We sell desks to small offices, and customers keep asking for somewhere to hang their files. Please design a two-drawer filing cabinet to stand under the desk, in light grey, about 20,000 a year. It's a middle-of-the-market product, so cost matters, but it shouldn't feel flimsy. The space under the desk is 520 mm wide, 750 mm deep with the keys in the lock, and 730 mm high. I'd like it to weigh about 23 kg, since our drivers carry it up stairs.

It takes foolscap suspension files. They hang on two edges 383 to 390 mm apart and measure 405 mm across the hook tips. They're 255 mm high, 20 mm of which is the tab standing above the edges. Each drawer holds 30 kg, opens at least 500 mm so people can reach the back, starts moving with no more than 50 N and lasts 50,000 openings. Nothing on the drawer fronts may stick out more than 5 mm, because knees go there. Each drawer needs a paper label people can change, with at least 60 x 25 mm showing.

Safety is what worries me. Standing free on a level floor, it mustn't tip with one full drawer right out and the other empty. Somebody who tries to pull out both full drawers mustn't bring it down either. Some people will lean on an open drawer, so give offices a way to make it safe against that too. One key should lock both drawers. A locked drawer has to stand a 200 N tug and move no more than 5 mm.

## Design

## Tipping comes first

A shut drawer's load is centred 310 mm behind the front. With the drawer 550 mm out, that centre is 240 mm in front of the cabinet. The front pads sit as far forward as they can, with their centres 12 mm behind the face. The load's lever is therefore 252 mm, and 300 N × 0.252 m = 76 Nm.

I estimate that a sheet-steel cabinet with that drawer out holds back only 41 Nm, so it tips. A 400 × 90 × 25 mm steel bar against the back weighs 7.1 kg. It adds 7.1 × 9.81 × 0.591 = 41 Nm, which makes 82 Nm in all. That leaves only 6 Nm to spare, so a second bar, 380 × 90 × 30 mm and 8.0 kg, is screwed to the front of the first. It adds 8.0 × 9.81 × 0.564 = 44 Nm, which makes 126 Nm. The two bars take the cabinet further over the 23 kg target, and I put standing up before carrying, but the buyer has yet to agree.

The second bar is fitted upstairs, through the lower drawer's opening. The lock bar's teeth stand 193.7 mm from the middle there. A 400 mm bar pushed straight in would catch on them by 6.3 mm; 380 mm passes with 3.7 mm to spare.

| Question | Chosen | Alternative | Why it loses |
|---|---|---|---|
| One full drawer out | counterweight | stroke cut to 500 mm | 300 × 0.202 = 61 Nm, still well over 41 |
| Both drawers pulled | interlock | more counterweight | 2 × 76 = 151 Nm, and the second drawer's own 54 N going out takes 54 × 0.55 = 30 Nm off the 41; that needs at least (151 − 11)/(9.81 × 0.591) = 24 kg |
| Reach | three-rail ball slides, 550 mm | two-rail slides | they open about three quarters of their length, some 410 mm |
| Grip | lip inside the front's thickness | bow handle | finger room in front of the face exceeds 5 mm |
| Interlock and lock | one lifting bar | a bar for each | a second bar and a second set of guides to make and fit |

## From the files outwards

The drawer body is 384.1 mm wide. Its sides end in outward hems whose centres are 385 mm apart, and the files hang on these. Each slide takes 12.7 mm plus 0.25 mm for powder and welding, which gives a 410 mm opening. Hooks 405 mm across pass with 2.5 mm a side. Two 25 mm posts make the width 460 mm.

In depth, the slides start 62 mm back, behind the post and the lock bar's web, and end at 612 mm. The top is 620 mm deep.

In height, the hems stand 244 mm above the drawer floor, and the files hang 235 mm below them. A tie between the posts carries the drawers' bumpers. At 22 mm high it leaves 25.5 mm over the lower hems for tabs and 8.5 mm under the upper drawer's floor.

With a full drawer out, the slide's front rivet is the most heavily loaded. Each side carries 150 N of files and about 27 N of drawer, 339 mm ahead of that rivet, and the rivets are 480 mm apart. The load is 177 × (480 + 339)/480 = 302 N. In the 0.8 mm upright that is 302/(4 × 0.8) = 94 MPa in bearing.

## One bar that blocks and locks

A steel bar hangs on three guides behind the right post. Each drawer carries a 12 × 6 mm rail along its right side, and the bar has a tooth for each rail.

- **Lower drawer pulled:** its rail runs under a 30° ramp on the bar and lifts it 8 mm. The upper tooth then overlaps the upper rail by 6.5 mm. The overlap starts after 3 mm of travel.
- **Upper drawer pulled:** its rail slides over the upper tooth and leaves the bar 1.5 mm of lift. The lower rail jams on the ramp after 3 mm.
- **Key turned:** a cam lifts the bar 16 mm, and a tooth stands square in front of each rail. The pull goes through the bar into its guides and the post's edge, and none of it into the lock. With a drawer open the bar cannot rise that far, so the key will not turn fully.

The rails are 560 mm long, so they still hold the bar up or down at full stroke.

A 200 N tug bends a tooth about 9 mm from the post's edge. The lower rail meets only the top 6.5 mm of its tooth. If 15 mm of the height shares the load, the stress is 200 × 9/(15 × 2²/6) = 180 MPa, within S235's 235 MPa.

The bar weighs about 2.5 N and pushes back on the cam at 15 mm, or 38 Nmm. A wave washer pressed to 54 N is to hold the cam while the key is in; with a friction of 0.15 it gives 54 × 6.8 × 0.15 = 55 Nmm.

## A front that fingers can hook

The inner front folds forward and down into a hemmed lip 13 mm high. Below it the outer front slopes back at 35°. That leaves a 30 mm opening and 16.4 mm of depth behind the lip, across the full width. The pull passes through the 0.8 mm inner front into the drawer body, and the outer skin only covers.

## What each piece is made from

At 20,000 a year, blanking and folding from coil suits nearly everything. It asks for one thickness per piece, open corners, and laps that spot-weld electrodes can reach; the top and the outer fronts, which close hollows, are TIG tacked instead. The 20 mm between post and front upright is there for an electrode.

| Piece | Material | Process |
|---|---|---|
| Sides, top, back, base, plinth | DC01, 0.6 mm | blanked, all but the base folded; welded, powder coated |
| Uprights, tie | DC01, 0.8 mm | the same |
| Drawer bodies and backs, outer fronts | DC01, 0.6 mm | the same; body hemmed and beaded |
| Inner fronts | DC01, 0.8 mm | the same, hemmed |
| Lock plate | DC01, 1.5 mm | blanked, folded, welded behind the lock |
| Lock bar | S235, 2 mm | stamped, folded, zinc plated |
| Cam | DC01, 2 mm | stamped, folded, tumbled, zinc plated |
| Actuating rails | S235 flat bar | sawn, drilled, tapped, bevels ground, zinc plated |
| Counterweight | S235 flat bar | sawn, drilled, tapped on both faces, blackened |
| Second counterweight | S235 flat bar | sawn, drilled, blackened |
| Ramp block, bar guides | acetal | injection moulded |
| Label frames | ABS | injection moulded |

Bought parts are the slides (40 kg a pair, with a hold-in detent), cam lock with nut, keys and ring, wave washer, floor pads, bumpers, rivets and screws.

## Order of assembly

1. Weld a rear upright into each side. Join the sides to back, plinth and tie while the posts are open to the rear.
2. Weld in the front uprights, then the base from below and the top with its lock plate.
3. Weld the drawers, the outer front last. Powder coat the case and the drawers.
4. Fit pads, bumpers, first counterweight, lock, washer and cam.
5. Pass the lock bar in tilted under the tie, stand it up and rivet its guides.
6. Rivet in the slides and run in the drawers. The lower rail lifts the bar as it enters.
7. At the foot of the stairs, lift the slides' catches and take the drawers out. Upstairs, stand the second counterweight against the first, put in its two M4 × 35 screws from the front and run the drawers back in.

## Check against the brief

- **Space under the desk:** met; 460 wide, 720 high, 620 deep, about 656 with the keys.
- **Mass, 23 kg:** missed. The estimate is 40.6 kg, and 25.5 kg even without the counterweights. The cabinet therefore goes upstairs in parts. The second counterweight comes in its own box, with its screws and a sheet for the drivers, and the drawers are taken out. That leaves 40.6 − 8.0 − 2 × 5.35 = 21.9 kg as the heaviest load; the drivers then fit the bar before the drawers. The miss stays open until the buyer says whether 40.6 kg in parts will do.
- **Files:** met; edges 385 mm apart, 2.5 mm beside each hook, with the file centred, and at least 25.5 mm for the 20 mm tabs.
- **30 kg a drawer:** met; 30 + 5.35 = 35.4 kg on slides rated at 40 kg, and 94 MPa at the rivet against DC01's yield of 140 MPa.
- **Opening, 500 mm:** met, 550 mm.
- **Starting force, 50 N:** to be tested. The detents take about 20 N and the bar a few more.
- **50,000 openings:** to be tested; it rests on the slides and on the acetal ramp, which the lower rail rubs each time.
- **Fronts, 5 mm:** met; the label frame stands 2.5 mm proud. Keys left in the lock do hang in front of the upper drawer, 36 mm out. The lock releases its key when unlocked too, so that none need stay there; one that frees it only when locked would keep them hanging all day.
- **Label:** met, 73 × 32 mm showing.
- **One full drawer out:** met by sum, 126 Nm against 76. With the first counterweight alone, 82 Nm, the margin is thin: about 11 N more on the drawer's front, a load centred some 20 mm further forward, or a hard pull into the stops can tip it. With the second it takes (126 − 76)/0.562 = 89 N more on the front, or a load centred some 165 mm further forward. Hard pulls are to be proved in a tipping test. Users should fill both drawers evenly, since a shut load holds back at 298 mm and an open one tips at 252 mm.
- **Both drawers pulled:** partly met. The second drawer stops after 3 to 4 mm, and its shut load adds 300 × 0.298 = 89 Nm of hold. But with the lower drawer out, about (126 + 89 − 76)/0.67 = 207 N on the blocked upper lip still tips a free-standing cabinet; without the second counterweight, 142 N would. The wall screws are the answer to anything harder, and the buyer must be asked whether to make them compulsory. Pulled second, the lower drawer also wedges the bar up against the upper rail with as much as 1/tan 30° = 1.7 times the pull; the ramp block and rails have to be worked out for that.
- **Leaning:** the back has holes for two 6 mm wall screws on spacers, which are to stop the tipping; the screws and spacers aren't in the model yet. How hard a lean the 0.6 mm back and the slides stand is to be worked out and tested.
- **Lock, 200 N and 5 mm:** not yet shown in full. Beside the tooth the movement is about 3.5 mm until the bar rests on the post: 2 mm to the tooth, 0.3 mm of play in the guides and 1.2 mm as the bar bends. The drawer is held on its right side only, so its left end may move further, which is to be tested. The tooth holds by sum; the lip under a one-handed 200 N tug is to be tested. Standing free and empty, the cabinet itself tips at about (126 + 54 × 0.55)/0.67 = 232 N on the upper lip, above the 200 N; without the second counterweight it would tip at 167 N.
- **Light grey:** met, RAL 7035 powder.
- **Cost:** not costed; tools, steel and slides need prices before release.
- **Not flimsy:** not shown; the 0.6 mm panels have to be judged on a sample.

Two other weak spots remain. The upper drawer's floor may sag an estimated 4.5 to 6.7 mm of its 8.5 mm. The slides' droop comes on top and has to be worked out; if it uses up the rest, the floor needs stiffening beads. The washer's hold on the lock depends on friction: at 0.10 instead of 0.15 it gives 37 Nmm, just short of the bar's 38. The washer must therefore press with more than 38/(6.8 × 0.10) = 56 N, and then be tested with grease.

design.py (build123d, millimetres) builds the pieces and their assembly, and ends with product, the parts list, where each made piece names the folder of its shop programs.

FILE: design.py
"""Two-drawer steel filing cabinet with interlock and central lock. The front is y = 0."""
from itertools import pairwise
from math import cos, radians, sin, tan

from build123d import *


# Case
WIDTH, DEPTH, HEIGHT = 460, 620, 720
T, FRAME_T = 0.6, 0.8  # panels; uprights, tie and inner fronts
BEND = 2 * T  # outside radius of a panel's folds
RIM, CORNER_TAB = 34, 22
POST_W, PLINTH_TOP = 25, 82
POST_D, FLANGE, LAP = 38, 22, 12  # post return, case flanges, spot-weld laps
RELIEF_W, RELIEF_D = 1.2, 2  # notch where a flange ends
CASE_D = DEPTH - 3  # the top overhangs at the rear
PAD_D, PAD_H, PAD_HOLE, PAD_REAR = 24, 1.5, 10, 576
PADS = [(s * (WIDTH - POST_W) / 2, y) for s in (-1, 1) for y in (PAD_D / 2, PAD_REAR)]  # under the posts and the rear uprights
OPENING = WIDTH - 2 * POST_W
CASE_Z = PAD_H + T  # sides, back and plinth stand on the base
CASE_H = HEIGHT - RIM - CASE_Z
BACK_W = WIDTH - 4
UPRIGHT_W, UPRIGHT_L, UPRIGHT_HOLE, UPRIGHT_LAP = 54, 681, 14, 16  # face, length, holes off centre, weld laps
UPRIGHT_FRONT = POST_D + 20  # a 16 mm electrode passes between post and upright
UPRIGHT_Y, UPRIGHT_Z = UPRIGHT_FRONT + UPRIGHT_W / 2, CASE_Z + 2 * T
TIE_H = 22  # leaves 25 over the lower file edges for index tabs, and 8 under the upper floor for its sag
BUMPER_H, BUMPER_X, BUMPER_Z = 2.2, 180, 5.5
WEIGHT_L, WEIGHT_H, WEIGHT_T = 400, 90, 25  # balances a full drawer right out, with the other empty
WEIGHT_SCREWS, WEIGHT_TAP = 340, 8  # pitch and depth
SECOND_L, SECOND_T, SECOND_HOLE, SECOND_SCREW = 380, 30, 5.5, 35  # against hard pulls; passes the lock bar's teeth, and can stand on the base while its screws go in
ANCHOR_HOLE, ANCHOR_PITCH, ANCHOR_Z = 6.5, 380, 665  # for two 6 mm wall screws on spacers, where someone may lean on an open drawer

# Drawers; heights count from the lower edge of a front, the bead's from the underside of the body
FRONT_W, FRONT_H, GAP = 406, 298, 3
FRONT_D, HEM = 21, 7
LIP_H, SLOPE_Z, SLOPE = 13, 255, 35
LEVELS = [PLINTH_TOP + GAP + i * (FRONT_H + GAP) for i in range(2)]
TIE_Y, TIE_Z = FRONT_D + BUMPER_H, LEVELS[1] - GAP / 2
BODY_Z, BODY_H, BODY_END, BEAD_Z, BEAD = 18, 245, 612, 220, 6
LABEL_W, LABEL_H, LABEL_T, LABEL_BORDER = 87, 46, 2.5, 7
LABEL_X, LABEL_Z = -116.5, 223
HOOK_W, HOOK_T, HOOK_L, BARB, CARD = 8, 1, 3, 0.5, 0.4
WINDOW_W, WINDOW_H, HOOK_GRIP = LABEL_W - 2 * LABEL_BORDER, LABEL_H - 2 * LABEL_BORDER, T + 0.3

# Side-mounted ball slides 45 x 550; the rubber detent in each holds it shut with about 10 N
SLIDE_H, SLIDE_MH, SLIDE_DH = 45, 37.4, 29.8
SLIDE_L, SLIDE_DEEP, SLIDE_T, SLIDE_HOLE = 550, 12.7, 1.2, 4.5
BALL, BALL_Z = 3.5, 7.6
SLIDE_CX, SLIDE_DX = [37, 261, 517], [35, 275, 515]  # holes of cabinet rail and drawer rail
SLIDE_Y, SLIDE_Z = UPRIGHT_Y + UPRIGHT_HOLE - SLIDE_CX[0], 140
RIVET_D, RIVET_HOLE = 4, 4.2  # with room for the powder
SLIDE_ROOM = 0.25  # a side, for the powder and the welding; the slide's own play takes up the rest
BODY_W = OPENING - 2 * (SLIDE_DEEP + SLIDE_ROOM)  # the hems stand 385 apart, for foolscap suspension files

# Lock
LOCK_X, LOCK_Z, LOCK_HEAD, LOCK_HEAD_H, PLUG_D = 180, HEIGHT - RIM / 2, 19, 2, 11
LOCK_D, LOCK_FLAT, LOCK_L, LOCK_PLAY = 16, 13.5, 30, 0.3  # standard 16 mm cam-lock barrel with flats
WAVE_ID, WAVE_T, WAVE_H, WAVE_FREE = 11.2, 0.3, 0.8, 1.1  # the lock's wave washer, between barrel and cam; fitted and free height
LOCK_TAIL = LOCK_L + WAVE_H
PLATE_W, PLATE_D, PLATE_T = 50, 16, 1.5  # channel behind the lock
NUT_AF, NUT_H, DRIVE = 19, 2.5, 6.5
CAM_W, CAM_T, FINGER_W, FINGER_L = 16, 2, 8, 16  # a crank, its finger folded to the rear
KEY_W, KEY_T, KEY_IN = 6.5, 2, 16
BOW_W, BOW_L, BOW_T, BOW_Z, EYE_D, EYE_Z = 20, 24, 4, 19, 5, 26
RING_D, RING_WIRE, RING_T, RING_LEAN = 18, 1.5, 2.2, 25
RING_R = (RING_D - RING_WIRE) / 2

# Interlock: one bar behind the right post, outside the path of the files' hooks
RAIL_W, RAIL_H, RAIL_L, RAIL_Z, BEVEL = 6, 12, 560, 46, 4
RAIL_SCREWS, SCREW_D, SCREW_HOLE = [20, 270, 520], 4, 4.5  # behind the nose; M4
BAR_T, BAR_R, WEB_W, EAR_L, BAR_PLAY = 2, 1.6, 20, 43, 0.3
BAR_X, BAR_Y, BAR_BEND = OPENING / 2 - BAR_PLAY - BAR_T, POST_D + 1.5, BAR_T + BAR_R
NOSE_GAP, RAMP_GAP, TOOTH_GAP, CAM_GAP = 2, 0.4, 1.5, 2  # nose to tooth, nose to ramp, tooth to rail, finger to arm
NOSE_Y = BAR_Y + BAR_T + NOSE_GAP  # where the rails begin
LIFT, LOCK_LIFT, BAR_TRAVEL, RAMP = 8, 16, 17.5, 30  # by the lower drawer, by the key, to the slots' ends
BLOCK_REAR, BLOCK_FRONT, BLOCK_RIVET_X, BLOCK_LAP, BLOCK_FLAT = -13, 20, -6.5, 4, 3  # forward from the nose
BLOCK_TOP, BLOCK_FOOT, BLOCK_RIVETS = 39, -11, [16, 32]  # from the rail's top
BLOCK_T, BLOCK_RIB, BLOCK_WALL = 3, 6, 2.5
TOOTH_L, TOOTH_H = BLOCK_T + BLOCK_RIB, 24
TOOTH_ZS = [z + RAIL_Z - RAIL_H - TOOTH_GAP - drop for z, drop in zip(LEVELS, (LIFT, 0))]  # upper edges
ARM_Z, ARM_H = LOCK_Z + FINGER_W / 2 - LOCK_LIFT, 10  # lower edge
CAM_L = LOCK_Z - ARM_Z + CAM_GAP + CAM_T
GUIDE_D, GUIDE_HEAD, GUIDE_HEAD_T, GUIDE_L = 7, 14, 2.5, BAR_T + 2 * BAR_PLAY
GUIDE_Y, GUIDE_RISE, GUIDE_TOP = UPRIGHT_Y - UPRIGHT_HOLE, 15, 595
GUIDE_ZS = [*[z + RAIL_Z + GUIDE_RISE for z in LEVELS], GUIDE_TOP]  # one above each rail, one below the upper files' hooks
EAR_BELOW, EAR_ABOVE = 26, [24, 10, 10]  # from the guides; the lowest ear also carries the ramp block

ABOVE = (Align.CENTER, Align.CENTER, Align.MIN)
BELOW = (Align.CENTER, Align.CENTER, Align.MAX)


def folded(*corners, t=T, r=None):
    """Section of a folded sheet: the corners of one face, with the metal to their left; r is the inside radius."""
    here, *ahead = points = [Vector(p) for p in corners]
    ways = [(b - a).normalized() for a, b in pairwise(points)]
    with BuildSketch() as section:
        with BuildLine():
            for corner, (way, onward) in zip(ahead, pairwise(ways)):
                turn = way.get_signed_angle(onward, Vector(0, 0, 1))
                radius = (r or t) + (t if turn > 0 else 0)
                start = corner - way * radius * tan(radians(abs(turn) / 2))
                if start != here:  # a hem has no flat between its two folds
                    Line(here, start)
                here = JernArc(start, way, radius, turn) @ 1
            Line(here, ahead[-1])
            offset(amount=t, side=Side.LEFT)
        make_face()
    return section.sketch


def tray(w, h, d, t=T):
    """A panel on y = 0 with four flanges folded to the rear, open at the corners."""
    with BuildPart() as panel:
        with BuildSketch():
            add(folded((-w / 2, d), (-w / 2, 0), (w / 2, 0), (w / 2, d), t=t))
        extrude(amount=h / 2 - 2 * t, both=True)
        with BuildSketch(Plane.YZ):
            add(folded((d, h / 2), (0, h / 2), (0, -h / 2), (d, -h / 2), t=t))
        extrude(amount=w / 2 - 2 * t, both=True)
    return panel.part


def make_side():
    """Alike at top and bottom: turned over, it is the right side."""
    h, start, end = CASE_H / 2, UPRIGHT_FRONT, CASE_D - FLANGE - 2
    with BuildPart() as side:
        with BuildSketch():  # rear flange, wall and front post
            add(folded((FLANGE, CASE_D), (0, CASE_D), (0, 0), (POST_W, 0), (POST_W, POST_D)))
        extrude(amount=h, both=True)
        with Locations(*[(0, (start + end) / 2, z) for z in (-h, h)]):
            Box(2 * T, end - start + 2 * RELIEF_W, 2 * RELIEF_D, mode=Mode.SUBTRACT)
        with BuildSketch(Plane.XZ.offset(-end)):  # top and bottom flanges
            add(folded((FLANGE, h), (0, h), (0, -h), (FLANGE, -h)))
        extrude(amount=end - start)
        with Locations((POST_W / 2, PAD_REAR)):  # clears the rear pad's barbs
            Hole(PAD_HOLE / 2 + 1.5)
    return side.part


def lock_hole(play):
    with BuildSketch() as hole:
        Circle((LOCK_D + play) / 2)
        Rectangle(LOCK_FLAT + play, RIM, mode=Mode.INTERSECT)
    return hole.sketch


def make_top():
    w = WIDTH / 2
    with BuildPart() as top:
        with BuildSketch(Plane.YZ):  # plate, front and rear rims
            add(folded((DEPTH - FLANGE + 2, 0), (DEPTH, 0), (DEPTH, RIM), (0, RIM), (0, 0), (FLANGE - 2, 0)))
        extrude(amount=w - BEND, both=True)
        with BuildSketch(Plane.XZ.offset(-DEPTH / 2)):  # side rims
            add(folded((w - FLANGE, 0), (w, 0), (w, RIM), (-w, RIM), (-w, 0), (FLANGE - w, 0)))
        extrude(amount=DEPTH / 2 - CORNER_TAB - 0.4, both=True)
        with BuildSketch(Plane.XY.offset(BEND)):  # tabs that close the corners
            add(folded((-w, CORNER_TAB), (-w, 0), (w, 0), (w, CORNER_TAB)))
            mirror(about=Plane.XZ.offset(-DEPTH / 2))
        extrude(amount=RIM - 2 * BEND)
        with BuildSketch(Plane.XZ):
            with Locations((LOCK_X, RIM / 2)):
                add(lock_hole(LOCK_PLAY))
        extrude(amount=-T, mode=Mode.SUBTRACT)
        with Locations((BAR_X, POST_D - 1)):  # the lock bar passes the flange
            Box(WEB_W + 2, UPRIGHT_FRONT - POST_D, T, align=Align.MIN, mode=Mode.SUBTRACT)
    return top.part


def make_lock_plate():  # takes the thrust on the cam into the folds of the rim
    low, high = T - RIM / 2, RIM / 2 - T - 0.2
    with BuildPart() as plate:
        with BuildSketch(Plane.YZ):
            add(folded((PLATE_D, high), (0, high), (0, low), (PLATE_D, low), t=PLATE_T))
        extrude(amount=PLATE_W / 2, both=True)
        with BuildSketch(Plane.XZ):
            add(lock_hole(2 * LOCK_PLAY))
        extrude(amount=-PLATE_T, mode=Mode.SUBTRACT)
    return plate.part


def make_back():
    with BuildPart() as back:
        with BuildSketch(Plane.YZ):
            add(folded((-FLANGE, 0), (0, 0), (0, CASE_H), (-FLANGE, CASE_H)))
        extrude(amount=BACK_W / 2, both=True)
        with Locations(Plane.XZ):
            with Locations((0, ANCHOR_Z - CASE_Z)), GridLocations(ANCHOR_PITCH, 0, 2, 1):
                Hole(ANCHOR_HOLE / 2)
            with Locations((0, T + WEIGHT_H / 2)), GridLocations(WEIGHT_SCREWS, 0, 2, 1):
                Hole(SCREW_HOLE / 2)
    return back.part


def make_base():  # welded under the flanges of sides, back and plinth
    with BuildPart() as base:
        with BuildSketch():
            RectangleRounded(WIDTH, CASE_D, BEND, align=(Align.CENTER, Align.MIN))
            with Locations(*PADS):
                Circle(PAD_HOLE / 2, mode=Mode.SUBTRACT)
        extrude(amount=T)
    return base.part


def make_counterweight():  # hot-rolled flat bar; the origin is in the middle of the face that lies on the back
    with BuildPart() as weight:
        with BuildSketch(Plane.YZ):
            RectangleRounded(WEIGHT_T, WEIGHT_H, 1, align=(Align.MAX, Align.CENTER))
        extrude(amount=WEIGHT_L / 2, both=True)
        with Locations(-Plane.XZ, Plane.XZ.offset(WEIGHT_T)), GridLocations(WEIGHT_SCREWS, 0, 2, 1):  # for the back and the second weight
            Hole(SCREW_D / 2, WEIGHT_TAP)
    return weight.part


def make_second_weight():  # the origin is in the middle of the face that lies on the first
    with BuildPart() as weight:
        with BuildSketch(Plane.YZ):
            RectangleRounded(SECOND_T, WEIGHT_H, 1, align=(Align.MAX, Align.CENTER))
        extrude(amount=SECOND_L / 2, both=True)
        with Locations(Plane.XZ), GridLocations(WEIGHT_SCREWS, 0, 2, 1):
            Hole(SECOND_HOLE / 2)
    return weight.part


def make_plinth():
    return tray(OPENING, PLINTH_TOP - CASE_Z, POST_D)


def make_tie():
    return tray(OPENING, TIE_H, POST_D - TIE_Y, FRAME_T)


def make_upright():  # one hole pattern serves all four places
    w, foot = UPRIGHT_W / 2, T + FRAME_T - POST_W
    with BuildPart() as upright:
        with BuildSketch():
            add(folded((foot, -w - UPRIGHT_LAP), (foot, -w), (0, -w), (0, w), (foot, w), (foot, w + UPRIGHT_LAP), t=FRAME_T))
        extrude(amount=UPRIGHT_L)
        with BuildSketch(Plane.YZ.shift_origin((0, 0, -UPRIGHT_Z))):
            with Locations(*[(s * UPRIGHT_HOLE, z + SLIDE_Z) for s in (-1, 1) for z in LEVELS], *[(UPRIGHT_HOLE, z) for z in GUIDE_ZS]):
                Circle(RIVET_HOLE / 2)
        extrude(amount=-FRAME_T, mode=Mode.SUBTRACT)
    return upright.part


def make_outer_front():
    w, rear = FRONT_W / 2, FRONT_D - FRAME_T - T
    rise = 1 / tan(radians(SLOPE))
    crest = SLOPE_Z + rear * rise
    with BuildPart() as front:
        with BuildSketch(Plane.YZ):  # weld flange, slope, face and bottom flange
            add(folded((rear, FRONT_H - 3), (rear, crest), (0, SLOPE_Z), (0, 0), (FRONT_D, 0)))
        extrude(amount=w - BEND, both=True)
        with BuildSketch(Plane.XY.offset(BEND)):  # side returns
            add(folded((-w, FRONT_D), (-w, 0), (w, 0), (w, FRONT_D)))
        extrude(amount=SLOPE_Z - 2 * BEND)
        with BuildSketch(Plane.YZ.offset(-w), Plane.YZ.offset(w - T)):  # their tips close the ends of the slope
            Polygon((2 * BEND, SLOPE_Z - BEND), (FRONT_D, SLOPE_Z - BEND), (FRONT_D, crest), (rear, crest), (2 * BEND, SLOPE_Z + 2 * BEND * rise), align=None)
        extrude(amount=T)
        with BuildSketch(Plane.XZ):  # slots for the label frame's hooks
            with Locations((LABEL_X, LABEL_Z)), GridLocations(0, WINDOW_H + 2 * HOOK_T - 0.2, 1, 2):
                Rectangle(HOOK_W + 0.6, 2 * HOOK_T)
        extrude(amount=-T, mode=Mode.SUBTRACT)
    return front.part


def make_inner_front():
    """The inner wall of the front; its top folds forward and down into the hemmed grip lip."""
    lip, hem = FRONT_H - LIP_H, 4 * FRAME_T
    with BuildPart() as front:
        with BuildSketch(Plane.YZ):
            add(folded((FRONT_D - LAP, T), (FRONT_D, T), (FRONT_D, FRONT_H), (0, FRONT_H), (0, lip), (hem, lip), (hem, lip + HEM), t=FRAME_T))
        extrude(amount=FRONT_W / 2 - T, both=True)
    return front.part


def make_drawer_body():
    w, length = BODY_W / 2, BODY_END - FRONT_D
    bead = [(w, BEAD_Z - BEAD), (w + BEAD, BEAD_Z), (w, BEAD_Z + BEAD)]  # keeps the loaded edge straight
    wall = [(w, 0), *bead, (w, BODY_H - T), (w + BEND, BODY_H - T), (w + BEND, BODY_H - HEM)]
    with BuildPart() as body:
        with BuildSketch(Plane.XZ.offset(-length)):  # floor, beaded sides and hemmed file edges
            add(folded(*[(-x, z) for x, z in wall[::-1]], *wall))
        extrude(amount=length - BEND)
        with BuildSketch(Plane.XY.offset(LAP + 2)):  # front flanges of the sides
            add(folded((w - LAP, 0), (w, 0), (w, LAP)))
            mirror(about=Plane.YZ)
        extrude(amount=BEAD_Z - BEAD - LAP - 6)
        with BuildSketch(Plane.YZ):  # front flange of the floor
            add(folded((0, LAP), (0, 0), (LAP, 0)))
        extrude(amount=w - LAP, both=True)
        with Locations(Plane.YZ), Locations(*[(SLIDE_Y + y - FRONT_D, SLIDE_Z - BODY_Z) for y in SLIDE_DX]):
            Hole(RIVET_HOLE / 2)
        with BuildSketch(Plane.YZ.offset(w)):  # for the actuating rail
            with Locations(*[(NOSE_Y + y - FRONT_D, RAIL_Z - RAIL_H / 2 - BODY_Z) for y in RAIL_SCREWS]):
                Circle(SCREW_HOLE / 2)
        extrude(amount=-T, mode=Mode.SUBTRACT)
    return body.part


def make_drawer_back():
    return tray(BODY_W - 2 * T, BODY_H - HEM, LAP)


def make_actuating_rail():  # bright flat bar; the origin is over the nose, on the drawer's side
    run = BEVEL / tan(radians(RAMP))
    with BuildPart() as rail:
        with BuildSketch(Plane.YZ):
            Polygon((0, -RAIL_H), (RAIL_L, -RAIL_H), (RAIL_L, -BEVEL), (RAIL_L - run, 0), (run, 0), (0, -BEVEL), align=None)
        extrude(amount=RAIL_W)
        with Locations(Plane.YZ), Locations(*[(y, -RAIL_H / 2) for y in RAIL_SCREWS]):
            Hole(SCREW_D / 2)
    return rail.part


def make_lock_bar():  # only its teeth, ears and arm stand in from the post
    foot, tip = TOOTH_ZS[0] - TOOTH_H, LOCK_X - CAM_L - FINGER_W / 2 - BAR_X
    with BuildPart() as bar:
        with BuildSketch(Plane.XZ):
            with Locations((WEB_W, ARM_Z + ARM_H)):  # web, and the arm that lies over the cam's finger
                Rectangle(WEB_W - BAR_BEND, ARM_Z + ARM_H - foot, align=Align.MAX)
                Rectangle(WEB_W - tip, ARM_H, align=Align.MAX)
            with Locations(*[(WEB_W, z) for z in TOOTH_ZS]):
                Rectangle(WEB_W + TOOTH_L, TOOTH_H, align=Align.MAX)
        extrude(amount=-BAR_T)
        for z, above in zip(GUIDE_ZS, EAR_ABOVE):
            with BuildSketch(Plane.XY.offset(z - EAR_BELOW)):
                add(folded((0, EAR_L), (0, 0), (WEB_W, 0), t=BAR_T, r=BAR_R))
            extrude(amount=EAR_BELOW + above)
        with BuildSketch(Plane.YZ.shift_origin((0, -BAR_Y, 0))):
            with Locations(*[(GUIDE_Y, z - BAR_TRAVEL / 2) for z in GUIDE_ZS]):
                SlotOverall(BAR_TRAVEL + GUIDE_D, GUIDE_D + 2 * BAR_PLAY, rotation=90)
            with Locations(*[(NOSE_Y - BLOCK_RIVET_X, LEVELS[0] + RAIL_Z + z) for z in BLOCK_RIVETS]):
                Circle(RIVET_HOLE / 2)
        extrude(amount=BAR_T, mode=Mode.SUBTRACT)
    return bar.part


def make_ramp_block():  # x runs forward from the nose and y up from the rail's top
    slope, top = tan(radians(RAMP)), 5
    heel = RAMP_GAP + (LIFT - BEVEL) / slope
    toe = heel + BLOCK_FLAT
    with BuildPart() as block:
        with BuildSketch():
            with Locations((BLOCK_REAR, BLOCK_FOOT)):
                RectangleRounded(BLOCK_FRONT - BLOCK_REAR, BLOCK_TOP - BLOCK_FOOT, 1, align=Align.MIN)
            with Locations(*[(BLOCK_RIVET_X, z) for z in BLOCK_RIVETS]):
                Circle(RIVET_HOLE / 2, mode=Mode.SUBTRACT)
        extrude(amount=BLOCK_T)
        with BuildSketch(Plane.XY.offset(BLOCK_T)) as ramp:  # the rear slope lifts the bar, the front one lets a drawer be put in
            Polygon((-BLOCK_LAP, (heel + BLOCK_LAP) * slope - LIFT), (heel, -LIFT), (toe, -LIFT),
                    (BLOCK_FRONT, (BLOCK_FRONT - toe) * slope - LIFT), (BLOCK_FRONT, top), (-BLOCK_LAP, top), align=None)
            core = offset(amount=-BLOCK_WALL, mode=Mode.PRIVATE)
            fillet(ramp.vertices(), 1)
        extrude(amount=BLOCK_RIB, taper=1)
        extrude(core, amount=BLOCK_T + BLOCK_RIB - BLOCK_WALL, taper=1, mode=Mode.SUBTRACT)  # cored from behind
    return block.part


def make_bar_guide():
    with BuildPart() as guide:
        Cylinder(GUIDE_D / 2, GUIDE_L, align=ABOVE)
        with Locations((0, 0, GUIDE_L)):
            Cylinder(GUIDE_HEAD / 2, GUIDE_HEAD_T, align=ABOVE)
        Hole(RIVET_HOLE / 2)
    return guide.part


def make_cam():
    with BuildPart() as cam:
        with BuildSketch(Plane.XZ):
            add(folded((CAM_L, -FINGER_L), (CAM_L, 0), (CAM_W / 2, 0), t=CAM_T, r=BAR_R))
        extrude(amount=FINGER_W / 2, both=True)
        with BuildSketch():
            RectangleRounded(CAM_W, CAM_W, 2)
            Rectangle(DRIVE + 0.2, DRIVE + 0.2, mode=Mode.SUBTRACT)
        extrude(amount=-CAM_T)
    return cam.part

def make_label_frame():
    with BuildPart() as frame:
        with BuildSketch():
            RectangleRounded(LABEL_W, LABEL_H, 1)
            Rectangle(WINDOW_W, WINDOW_H, mode=Mode.SUBTRACT)
        extrude(amount=LABEL_T)
        fillet(frame.edges().group_by(Axis.Z)[-1], 0.6)
        with Locations((LABEL_BORDER / 2, 0)):  # the card slides in from the right
            Box(LABEL_W, WINDOW_H, CARD, align=ABOVE, mode=Mode.SUBTRACT)
        with BuildSketch(Plane.YZ):  # hooks in the middle of the long bars, which spring apart
            with Locations((WINDOW_H / 2, 0)):
                Polygon((0, 0), (0, -HOOK_GRIP), (-BARB, -HOOK_GRIP), (-BARB, -HOOK_GRIP - 0.5), (0.3, -HOOK_L), (HOOK_T, -HOOK_L), (HOOK_T, 0), align=None)
            mirror(about=Plane.YZ)
        extrude(amount=HOOK_W / 2, both=True)
    return frame.part


# Bought parts

def slide_channel(height, web, lip, turned, back, front):
    low = min(web, lip)
    with BuildPart() as rail:
        with BuildSketch(Plane.YZ.offset(back)):
            with Locations((0, low)):
                Rectangle(height, abs(lip - web), align=(Align.CENTER, Align.MIN))
            with Locations((0, low + (SLIDE_T if web < lip else -SLIDE_T))):
                Rectangle(height - 2 * SLIDE_T - 2 * turned, abs(lip - web), align=(Align.CENTER, Align.MIN), mode=Mode.SUBTRACT)
            with Locations((0, (web + lip) / 2)):
                Rectangle(height - 2 * SLIDE_T, abs(lip - web) - 2 * SLIDE_T, mode=Mode.SUBTRACT)
        extrude(amount=front - back)
        fillet(rail.edges().filter_by(Axis.X).group_by(Axis.Z)[0 if web < lip else -1], SLIDE_T)
    return rail.part


def ball_rows(x, outer, inner):
    return [Location((x, s * (outer + inner - 2 * SLIDE_T) / 4, BALL_Z), (0, 90, 0)) for s in (-1, 1)]

def make_cabinet_rail():
    with BuildPart() as rail:
        add(slide_channel(SLIDE_H, 0, SLIDE_DEEP - 1.8, 1.5, -SLIDE_L, 0))
        with Locations(*ball_rows(-SLIDE_L / 2, SLIDE_H, SLIDE_MH)):
            Cylinder(BALL / 2 + 0.05, SLIDE_L + 1, mode=Mode.SUBTRACT)
        with Locations((-SLIDE_L + SLIDE_T / 2, 0, 0)):  # rear stop
            Box(SLIDE_T, SLIDE_H / 3, SLIDE_DEEP - 3, align=ABOVE)
        with Locations(*[(-x, 0, SLIDE_T) for x in SLIDE_CX]):
            Hole(SLIDE_HOLE / 2)
        with BuildSketch():  # slots to set the height
            with Locations(*[(-x - 16, 0) for x in SLIDE_CX[:2]]):
                SlotOverall(10, SLIDE_HOLE, rotation=90)
        extrude(amount=SLIDE_T, mode=Mode.SUBTRACT)
    return rail.part


def make_middle_rail():
    with BuildPart() as rail:
        add(slide_channel(SLIDE_MH, 3.4, SLIDE_DEEP - 1.4, 1.5, 3 - SLIDE_L, -1))
        with Locations(*[(-x, 0, 4) for x in SLIDE_CX]):  # the cabinet rail's rivets are set through these, with a slim nosepiece
            Hole(5)
        with Locations(*ball_rows(-0.74 * SLIDE_L, SLIDE_H, SLIDE_MH), *ball_rows(-0.26 * SLIDE_L, SLIDE_MH, SLIDE_DH)):
            Cylinder(BALL / 2, 0.44 * SLIDE_L)
    return rail.part


def make_drawer_rail():
    with BuildPart() as rail:
        add(slide_channel(SLIDE_DH, SLIDE_DEEP, 5.2, 0, 3 - SLIDE_L, 0))
        with Locations(*ball_rows(-SLIDE_L / 2, SLIDE_MH, SLIDE_DH)):
            Cylinder(BALL / 2 + 0.05, SLIDE_L + 1, mode=Mode.SUBTRACT)
        with Locations(*[(-x, 0, SLIDE_DEEP) for x in SLIDE_DX]):
            Hole(SLIDE_HOLE / 2)
    return rail.part


def make_rivet(grip):
    r = RIVET_D / 2
    with BuildPart() as rivet:
        with BuildSketch(Plane.XZ):
            with BuildLine():
                Polyline((4.2, 0.6), (4.2, 0), (r, 0), (r, -grip), (2.9, -grip), (2.9, -grip - 2), (1.8, -grip - 5), (0, -grip - 5), (0, 0.5), (1.2, 0.5), (1.2, 1.7))
                RadiusArc((1.2, 1.7), (4.2, 0.6), 8)
            make_face()
        revolve(axis=Axis.Z)
    return rivet.part


def make_pan_screw(length=6):  # ISO 7045 M4
    d, head_d, head_h = SCREW_D, 8, 3.1
    with BuildPart() as screw:
        Cylinder(head_d / 2, head_h, align=ABOVE)
        fillet(screw.edges().group_by(Axis.Z)[-1], head_h / 2)
        with Locations((0, 0, head_h)), PolarLocations(0, 2, angular_range=180):
            Box(d, d / 5, head_h / 2, align=BELOW, mode=Mode.SUBTRACT)
        Cylinder(d / 2, length, align=BELOW)
    return screw.part


def make_floor_pad():
    r = PAD_HOLE / 2 - 0.1
    with BuildPart() as pad:
        with BuildSketch(Plane.XZ):
            Polygon((0, -PAD_H), (PAD_D / 2, -PAD_H), (PAD_D / 2, 0), (r, 0), (r, T + 0.1), (r + 0.4, T + 0.5), (r - 0.5, 9), (r - 1, 9), (r - 1, 0), (0, 0), align=None)
        revolve(axis=Axis.Z)
        with PolarLocations(r, 4):  # slots between the fingers
            Box(r, 1.4, 9, align=ABOVE, mode=Mode.SUBTRACT)
    return pad.part


def make_bumper():
    with BuildPart() as bumper:
        Cone(4, 3.5, BUMPER_H, align=ABOVE)
        fillet(bumper.edges().group_by(Axis.Z)[-1], 0.7)
    return bumper.part


def make_lock_barrel():
    with BuildPart() as barrel:
        Cylinder(LOCK_D / 2, LOCK_L, align=BELOW)
        Box(LOCK_D, LOCK_FLAT, 2 * LOCK_L, mode=Mode.INTERSECT)
        Cylinder(LOCK_HEAD / 2, LOCK_HEAD_H, align=ABOVE)
        chamfer(barrel.edges().group_by(Axis.Z)[-1], 0.8)
        Hole(PLUG_D / 2 + 0.05)
    return barrel.part


def make_lock_plug():  # its wafers, stops and thrust shoulder are inside the bought lock
    tail = -LOCK_TAIL
    with BuildPart() as plug:
        with Locations((0, 0, LOCK_HEAD_H)):
            Cylinder(PLUG_D / 2, LOCK_HEAD_H - tail, align=BELOW)
            Box(KEY_T + 0.3, KEY_W + 0.3, KEY_IN + 0.5, align=BELOW, mode=Mode.SUBTRACT)
        with Locations((0, 0, tail)):  # square drive, tapped M4
            Box(DRIVE, DRIVE, CAM_T - 0.2, align=BELOW)
            Cylinder(SCREW_D / 2, 14, mode=Mode.SUBTRACT)
    return plug.part


def make_lock_nut():
    with BuildPart() as nut:
        with BuildSketch():
            RegularPolygon(NUT_AF / 2, 6, major_radius=False)
            Circle(LOCK_D / 2, mode=Mode.SUBTRACT)
        extrude(amount=-NUT_H)
    return nut.part


def make_wave_washer():  # three waves, as fitted
    rise = (WAVE_H - WAVE_T) / 2
    turns = [radians(a) for a in range(0, 360, 10)]
    rims = [Edge.make_spline([(d / 2 * cos(a), d / 2 * sin(a), rise + rise * cos(3 * a)) for a in turns], periodic=True) for d in (WAVE_ID, LOCK_D)]
    with BuildPart() as washer:
        extrude(Face.make_surface_from_curves(*rims), amount=WAVE_T, dir=(0, 0, 1))
    return washer.part


def make_key_blade():
    with BuildPart() as blade:
        with BuildSketch(Plane.YZ) as outline:
            with Locations((0, LOCK_HEAD_H)):
                Rectangle(KEY_W, KEY_IN, align=(Align.CENTER, Align.MAX))
                Rectangle(KEY_W + 2, BOW_Z - BOW_L / 2 - LOCK_HEAD_H, align=(Align.CENTER, Align.MIN))
            chamfer(outline.vertices().group_by(Axis.Y)[0], 2)
            with Locations((KEY_W / 2 + 0.4, -6)), GridLocations(0, 2.5, 1, 4):  # cuts for the wafers
                RegularPolygon(1.5, 4, mode=Mode.SUBTRACT)
        extrude(amount=KEY_T / 2, both=True)
    return blade.part


def make_key_head():
    with BuildPart() as head:
        with BuildSketch(Plane.YZ) as outline:
            with Locations((0, BOW_Z)):
                Rectangle(BOW_W, BOW_L)
            fillet(outline.vertices().group_by(Axis.Y)[-1], 9)
            fillet(outline.vertices().group_by(Axis.Y)[0], 5)
            with Locations((0, EYE_Z)):
                Circle(EYE_D / 2, mode=Mode.SUBTRACT)
        extrude(amount=BOW_T / 2, both=True)
        fillet(head.faces().filter_by(Axis.X).edges(), 0.8)
    return head.part


def make_key_ring():
    with BuildPart() as ring:
        with BuildSketch(Plane.XZ):
            with Locations((RING_R, 0)):
                RectangleRounded(RING_WIRE, RING_T, 0.4)
        revolve(axis=Axis.Z)
    return ring.part


if __name__ == "__main__":
    side, upright, outer_front, inner_front = make_side(), make_upright(), make_outer_front(), make_inner_front()
    body, drawer_back, rail, label = make_drawer_body(), make_drawer_back(), make_actuating_rail(), make_label_frame()
    cabinet_rail, middle_rail, drawer_rail = make_cabinet_rail(), make_middle_rail(), make_drawer_rail()
    guide, pad, bumper = make_bar_guide(), make_floor_pad(), make_bumper()
    slide_rivet, drawer_rivet = make_rivet(SLIDE_T + FRAME_T), make_rivet(SLIDE_T + SLIDE_ROOM + T)
    guide_rivet, block_rivet = make_rivet(GUIDE_HEAD_T + GUIDE_L + FRAME_T), make_rivet(BLOCK_T + BAR_T)
    screw, long_screw, blade, key_head = make_pan_screw(), make_pan_screw(SECOND_SCREW), make_key_blade(), make_key_head()

    def inward(x, y, z):  # on a side wall: x forward, z toward the middle
        return Plane((x, y, z), x_dir=(0, -1, 0), z_dir=(-x, 0, 0)).location

    slides = [inward(s * OPENING / 2, SLIDE_Y, z + SLIDE_Z) for z in LEVELS for s in (-1, 1)]
    block = inward(BAR_X, NOSE_Y, LEVELS[0] + RAIL_Z)
    weight = Pos(0, CASE_D - 2 * T, CASE_Z + T + WEIGHT_H / 2)
    guides = [inward(OPENING / 2, GUIDE_Y, z) for z in GUIDE_ZS]
    uprights = [Location((s * OPENING / 2, UPRIGHT_Y + y - SLIDE_CX[0], UPRIGHT_Z), 90 + 90 * s) for s in (-1, 1) for y in SLIDE_CX[::2]]
    lock = Plane((LOCK_X, 0, LOCK_Z), x_dir=(0, 0, -1), z_dir=(0, -1, 0)).location
    cam = lock * Pos(0, 0, -LOCK_TAIL)  # unlocked; in a quarter turn its finger lifts the lock bar
    ring = Pos(LOCK_X + RING_R * cos(radians(RING_LEAN)), -EYE_Z, LOCK_Z - RING_R * sin(radians(RING_LEAN)))
    keys = [lock, ring * Pos(0, 0, -RING_R - EYE_Z - 1.4)]

    assembly = Compound(children=[
        Pos(-WIDTH / 2, 0, CASE_Z + CASE_H / 2) * side,  # Side-1
        Pos(WIDTH / 2, 0, CASE_Z + CASE_H / 2) * Rot(0, 180, 0) * side,  # Side-2
        *[place * upright for place in uprights],  # Upright
        Pos(0, 0, HEIGHT - RIM) * make_top(),  # Top-1
        Pos(LOCK_X, T, LOCK_Z) * make_lock_plate(),  # Lock plate-1
        Pos(0, CASE_D - T, CASE_Z) * make_back(),  # Back-1
        Pos(0, 0, PAD_H) * make_base(),  # Base-1
        weight * make_counterweight(),  # Counterweight-1
        *[weight * Pos(s * WEIGHT_SCREWS / 2, T, 0) * Rot(-90, 0, 0) * screw for s in (-1, 1)],  # Weight screw
        weight * Pos(0, -WEIGHT_T, 0) * make_second_weight(),  # Second weight-1
        *[weight * Pos(s * WEIGHT_SCREWS / 2, -WEIGHT_T - SECOND_T, 0) * Rot(90, 0, 0) * long_screw for s in (-1, 1)],  # Long weight screw
        Pos(0, 0, (PLINTH_TOP + CASE_Z) / 2) * make_plinth(),  # Plinth-1
        Pos(0, TIE_Y, TIE_Z) * make_tie(),  # Tie-1
        *[Pos(x, y, PAD_H) * pad for x, y in PADS],  # Floor pad
        *[Pos(s * BUMPER_X, TIE_Y, TIE_Z + v * BUMPER_Z) * Rot(90, 0, 0) * bumper for v in (-1, 1) for s in (-1, 1)],  # Bumper
        *[Pos(0, 0, z) * outer_front for z in LEVELS],  # Outer front
        *[Pos(0, 0, z) * inner_front for z in LEVELS],  # Inner front
        *[Pos(0, FRONT_D, z + BODY_Z) * body for z in LEVELS],  # Drawer body
        *[Pos(0, BODY_END - LAP, z + BODY_Z + T + (BODY_H - HEM) / 2) * drawer_back for z in LEVELS],  # Drawer back
        *[Pos(BODY_W / 2, NOSE_Y, z + RAIL_Z) * rail for z in LEVELS],  # Actuating rail
        *[inward(BODY_W / 2 - T, NOSE_Y + y, z + RAIL_Z - RAIL_H / 2) * screw for z in LEVELS for y in RAIL_SCREWS],  # Rail screw
        *[Pos(LABEL_X, 0, z + LABEL_Z) * Rot(90, 0, 0) * label for z in LEVELS],  # Label frame
        *[place * cabinet_rail for place in slides],  # Cabinet rail
        *[place * middle_rail for place in slides],  # Middle rail
        *[place * drawer_rail for place in slides],  # Drawer rail
        *[place * Pos(-x, 0, SLIDE_T) * slide_rivet for place in slides for x in SLIDE_CX[::2]],  # Slide rivet
        *[place * Pos(-x, 0, SLIDE_DEEP + SLIDE_ROOM + T) * drawer_rivet for place in slides for x in SLIDE_DX],  # Drawer rivet
        Pos(BAR_X, BAR_Y, 0) * make_lock_bar(),  # Lock bar-1
        block * make_ramp_block(),  # Ramp block-1
        *[block * Pos(BLOCK_RIVET_X, z, BLOCK_T) * block_rivet for z in BLOCK_RIVETS],  # Block rivet
        *[place * guide for place in guides],  # Bar guide
        *[place * Pos(0, 0, GUIDE_L + GUIDE_HEAD_T) * guide_rivet for place in guides],  # Guide rivet
        lock * make_lock_barrel(),  # Lock barrel-1
        lock * make_lock_plug(),  # Lock plug-1
        lock * Pos(0, 0, -T - PLATE_T) * make_lock_nut(),  # Lock nut-1
        cam * make_wave_washer(),  # Wave washer-1
        cam * make_cam(),  # Cam-1
        cam * Pos(0, 0, -CAM_T) * Rot(180, 0, 0) * screw,  # Cam screw-1
        *[place * blade for place in keys],  # Key blade
        *[place * key_head for place in keys],  # Key head
        ring * Rot(90, 0, 0) * make_key_ring(),  # Key ring-1
    ])

    LEFT, RIGHT, FRONT, REAR, UP, DOWN = [-1, 0, 0], [1, 0, 0], [0, -1, 0], [0, 1, 0], [0, 0, 1], [0, 0, -1]
    SLIDE = "ball-bearing drawer slide 45 x 550, full extension, 40 kg, with hold-in detent"
    RIVET, LONG_RIVET = (f"blind rivet 4 x {length}, steel, dome head" for length in (6, 10))
    LOCK = "cam lock 16 x 30, square drive with room for a wave washer, 90 degrees, key removable locked and unlocked, keyed different"
    WAVE = f"wave spring washer {WAVE_ID} x {LOCK_D} x {WAVE_T}, free height {WAVE_FREE}, 54 N at {WAVE_H}"
    KEY = "cam lock key with moulded head"
    PLATED = "mild steel S235", "zinc steel"
    DRAWERS = {1: "lower", 2: "upper"}

    def copies(name, *numbers):
        return [f"{name}-{n}" for n in numbers]

    def put(names, way, travel):
        return {"put": names, "from": way, "travel": travel}

    def made(name, material="steel DC01", finish="#d7d7d7 paint"):  # RAL 7035 powder
        return {name: {"folder": name.lower().replace(" ", "_"), "material": material, "finish": finish}}

    def bought(name, material, finish, grams, **more):
        return {"bought": name, "material": material, "finish": finish, "grams": grams, **more}

    def thread(male, d, pitch, start, end):
        return [{"male": male, "d": d, "pitch": pitch, "from": [0, 0, start], "to": [0, 0, end]}]

    def joint(name, kind, on, at, axis, travel, **more):
        return {"name": name, "type": kind, "on": on, "moves": name, "at": list(at), "axis": axis, "range": [0, travel], **more}

    def pulled(n, travel):  # each stage of a slide gives half
        return dict.fromkeys([f"{DRAWERS[n]} drawer", f"middle rail {2 * n - 1}", f"middle rail {2 * n}"], travel / 2)

    # Case and lock. Laps are spot welded in a jig: plinth and tie with an offset tip while the posts are open to the rear,
    # and then the front uprights. The top and the outer fronts, which close hollows, are TIG tacked from behind.
    # With the key in, the greased wave washer holds the lock against the bar's weight; once it is out, the wafers do
    bodies = {"case": [], "lock": ["Lock plug-1", "Wave washer-1", "Cam-1", "Cam screw-1"],
              "key": ["Key blade-1", "Key head-1", "Key ring-1"], "spare key": ["Key blade-2", "Key head-2"]}
    joints = [joint("lock", "hinge", "case", lock.position, REAR, 90, holds_by=["Wave washer-1", "Lock barrel-1"]),
              joint("key", "slide", "lock", lock.position, FRONT, KEY_IN, comes_out=True),  # locked or unlocked
              joint("spare key", "hinge", "key", ring.position, FRONT, 90, slack=True)]
    joins = [["Lock plate-1", "Top-1", "weld"], ["Back-1", "Top-1", "weld"], ["Back-1", "Base-1", "weld"], ["Plinth-1", "Base-1", "weld"],
             ["Key ring-1", "Key head-1", "linked"]]
    order = [{"group": "top", "steps": [{"put": ["Top-1"]}, {"put": ["Lock plate-1"], "path": [[0, 30, 0], [0, 0, -40]]}]}]
    for n, inside in ((1, RIGHT), (2, LEFT)):
        joins += [[f"Side-{n}", other, "weld"] for other in ["Top-1", "Back-1", "Base-1", "Plinth-1", "Tie-1", *copies("Upright", 2 * n - 1, 2 * n)]]
        order += [{"group": f"side {n}", "steps": [{"put": [f"Side-{n}"]}, put([f"Upright-{2 * n}"], inside, 40)]}]
    for n in range(1, 5):
        joins += [[f"Floor pad-{n}", "Base-1", "snap"], [f"Bumper-{n}", "Tie-1", "glue"]]
    order += [{"put": ["@side 1"]}, put(["Back-1", "Plinth-1", "Tie-1"], RIGHT, 40), put(["@side 2"], RIGHT, 40),
              *[{"put": [f"Upright-{n}"], "path": [[x, 0, 0], [0, 0, HEIGHT]]} for n, x in ((1, 40), (3, -40))],
              put(["Base-1"], DOWN, 40), put(["@top"], UP, 40),
              put(copies("Floor pad", 1, 2, 3, 4), DOWN, 15), put(copies("Bumper", 1, 2, 3, 4), FRONT, 30),  # from here on, after coating
              {"put": ["Counterweight-1"], "path": [[0, 0, 100], [0, -DEPTH - 20, 0]]}, put(copies("Weight screw", 1, 2), REAR, 20),
              put(["Lock barrel-1", "Lock plug-1"], FRONT, 40)]
    order += [{"put": [name], "path": [[0, 40, 0], [-40, 0, 0], [0, 0, -80], [0, -100, 0]]} for name in ("Lock nut-1", "Wave washer-1", "Cam-1", "Cam screw-1")]

    # Interlock. The lower drawer lifts the bar, and the upper tooth rises in front of the upper rail.
    # The upper drawer's rail runs over that tooth and keeps the bar down, so that the lower rail cannot pass the ramp.
    # The key lifts the bar twice as far, and a tooth then stands square in front of each rail; the post's edge backs the teeth.
    bar = bodies["lock bar"] = ["Lock bar-1", "Ramp block-1", *copies("Block rivet", 1, 2)]
    joins += [[rivet, bar[0], "stake"] for rivet in bar[2:]] + [[rivet, "Upright-3", "stake"] for rivet in copies("Guide rivet", 1, 2, 3)]
    joints += [joint("lock bar", "slide", "case", guides[0].position, UP, BAR_TRAVEL)]
    stops = [{"joint": "lock bar", "at": at, "between": [bar[0], "Bar guide-1"]} for at in (0, BAR_TRAVEL)]
    order += [{"group": "lock bar", "steps": [{"put": bar[:1]}, put(bar[1:2], LEFT, 15), put(bar[2:], LEFT, 15)]},
              {"put": ["@lock bar"], "turn": {"at": [BAR_X + WEB_W, BAR_Y, 0], "axis": [-0.6, -0.8, 0], "angle": 40},  # tilted, to pass under the tie
               "path": [[0, 0, 60], [0, -120, 0], [0, -260, -515], [0, -100, 0]]},
              *[{"put": copies(piece, 1, 2, 3), "path": [[-40, 0, 0], [0, -120, 0]]} for piece in ("Bar guide", "Guide rivet")]]

    # The drivers fit the second weight upstairs, while the drawers are out; it passes below the slides
    order += [{"put": ["Second weight-1"], "path": [[0, 0, 100], [0, -DEPTH - 20, 0]]},
              {"put": copies("Long weight screw", 1, 2), "path": [[0, -60, 0], [0, 0, 100], [0, -DEPTH, 0]]}]

    # Drawers and slides. Each cabinet rail is riveted at its end holes, where the uprights stand.
    # A drawer stops at full stroke, and comes out only when the slides' catches are lifted
    for n, level in DRAWERS.items():
        name, left, right = f"{level} drawer", 2 * n - 1, 2 * n
        box, rear, striker, inner, outer, frame = bodies[name] = [
            f"{piece}-{n}" for piece in ("Drawer body", "Drawer back", "Actuating rail", "Inner front", "Outer front", "Label frame")]
        free = {"spare key": 90} if level == "upper" else {}
        run = slides[left].position, FRONT, SLIDE_L / 2
        joints += [joint(f"middle rail {left}", "slide", "case", *run, after=free),
                   joint(f"middle rail {right}", "slide", "case", *run, after={**free, f"middle rail {left}": SLIDE_L / 2}),
                   joint(name, "slide", f"middle rail {left}", *run, after=free)]
        joins += [[box, rear, "weld"], [box, inner, "weld"], [inner, outer, "weld"], [frame, outer, "snap"]]
        screws = copies("Rail screw", 3 * n - 2, 3 * n - 1, 3 * n)
        bodies[name] += screws
        steps = [{"put": [box]}, put([rear], REAR, 30), put([inner], FRONT, 30), {"put": [outer], "path": [[0, 0, -20], [0, -40, 0]]},
                 put([frame], FRONT, 10), put([striker], RIGHT, 20), put(screws, LEFT, 20)]  # from the frame on, after coating
        for k, inside, outside in ((left, RIGHT, LEFT), (right, LEFT, RIGHT)):
            rivets = copies("Drawer rivet", 3 * k - 2, 3 * k - 1, 3 * k)
            bodies[name] += [f"Drawer rail-{k}", *rivets]
            bodies[f"middle rail {k}"] = [f"Middle rail-{k}"]
            joins += [[rivet, f"Drawer rail-{k}", "stake"] for rivet in rivets]
            joins += [[f"Slide rivet-{i}", f"Upright-{(i - 1) % 4 + 1}", "stake"] for i in (2 * k - 1, 2 * k)]
            order += [put([f"Cabinet rail-{k}", f"Middle rail-{k}"], inside, 30), put(copies("Slide rivet", 2 * k - 1, 2 * k), inside, 30)]
            steps += [put([f"Drawer rail-{k}"], outside, 20), put(rivets, inside, 20)]
        lifted = bar if level == "lower" else []  # by the rail, as it runs in
        order += [{"group": name, "steps": steps}, {**put([f"@{name}"], FRONT, DEPTH), "aside": {copy: [0, 0, LIFT] for copy in lifted}}]
    order += [{"group": "keys", "steps": [{"put": ["Key blade-1", "Key head-1"]}, put(["Key blade-2", "Key head-2"], DOWN, 20),
                                          {"put": ["Key ring-1"], "in_place": "threaded"}]}, put(["@keys"], FRONT, 30)]

    product = {
        "name": "Two-drawer steel filing cabinet", "yearly": 20000,

        "pieces": {
            **made("Side"), **made("Upright"), **made("Top"), **made("Back"), **made("Base"), **made("Plinth"), **made("Tie"),
            **made("Outer front"), **made("Inner front"), **made("Drawer body"), **made("Drawer back"), **made("Lock plate"),
            **made("Actuating rail", *PLATED), **made("Lock bar", *PLATED), **made("Cam", finish="zinc steel"),
            **made("Counterweight", "mild steel S235", "blackened steel"), **made("Second weight", "mild steel S235", "blackened steel"),
            **made("Label frame", "ABS", "white plastic"),
            **made("Ramp block", "acetal (POM)", "white plastic"), **made("Bar guide", "acetal (POM)", "white plastic"),
            "Cabinet rail": bought(SLIDE, "zinc steel", "zinc steel", 295),
            "Middle rail": bought(SLIDE, "zinc steel", "zinc steel", 279),
            "Drawer rail": bought(SLIDE, "zinc steel", "zinc steel", 223),
            "Slide rivet": bought(RIVET, "mild steel", "zinc steel", 1.1, set=True),
            "Drawer rivet": bought(RIVET, "mild steel", "zinc steel", 1.1, set=True),
            "Guide rivet": bought(LONG_RIVET, "mild steel", "zinc steel", 1.5, set=True),
            "Block rivet": bought(LONG_RIVET, "mild steel", "zinc steel", 1.5, set=True),
            "Rail screw": {"bought": "ISO7045 M4x6"},  # all with a thread-locking patch
            "Cam screw": {"bought": "ISO7045 M4x6"},
            "Weight screw": {"bought": "ISO7045 M4x6"},
            "Long weight screw": {"bought": "ISO7045 M4x35"},
            "Floor pad": bought("push-in nylon glide for a 10 mm hole, head 24 x 1.5", "pa66", "grey plastic", 1),
            "Bumper": bought("stick-on rubber bumper 8 x 2.2", "polyurethane", "black rubber", 0.1),
            "Lock barrel": bought(LOCK, "zinc die-cast", "dark chrome", 20, threads=thread(True, LOCK_D, 1, 0, -LOCK_L)),
            "Lock plug": bought(LOCK, "zinc die-cast", "dark chrome", 18, threads=thread(False, SCREW_D, 0.7, -LOCK_TAIL - CAM_T + 0.2, -LOCK_TAIL + 6)),
            "Lock nut": bought("cam lock nut M16 x 1", "zinc steel", "zinc steel", 2.2, threads=thread(False, LOCK_D, 1, 0, -NUT_H)),
            "Wave washer": bought(WAVE, "spring steel", "bright steel", 0.2, flexible=True),
            "Key blade": bought(KEY, "brass, nickel-plated", "nickel", 2.3),
            "Key head": bought(KEY, "PP", "black plastic", 2),
            "Key ring": bought("split ring 18 mm for keys", "spring steel, nickel plated", "nickel", 1.2)},
        "bodies": bodies, "joins": joins, "joints": joints, "stops": stops, "order": order,
        "followers": [{"joint": "lock bar", "between": pair, "toward": -1} for pair in (["Lock bar-1", "Cam-1"], ["Ramp block-1", "Actuating rail-1"])],
        "show": [{"move": pulled(1, SLIDE_L), "seconds": 1.3}, {"move": pulled(1, 0), "seconds": 1.1},
                 {"move": {**pulled(2, 15), "spare key": 90}, "seconds": 0.3},
                 {"move": pulled(2, SLIDE_L), "seconds": 1.2}, {"move": pulled(2, 0), "seconds": 1.1},
                 {"move": {"lock": 90}, "seconds": 0.6}, {"move": {"lock": 0, "spare key": 0}, "seconds": 0.6}],
        "carries": [{"on": [f"Drawer body-{n}"], "newtons": 300} for n in DRAWERS],  # hanging files; right out, with the other drawer empty, the case stands up to 51 kg
        "spec": {"size": [WIDTH, None, HEIGHT], "grams": 23000},
    }
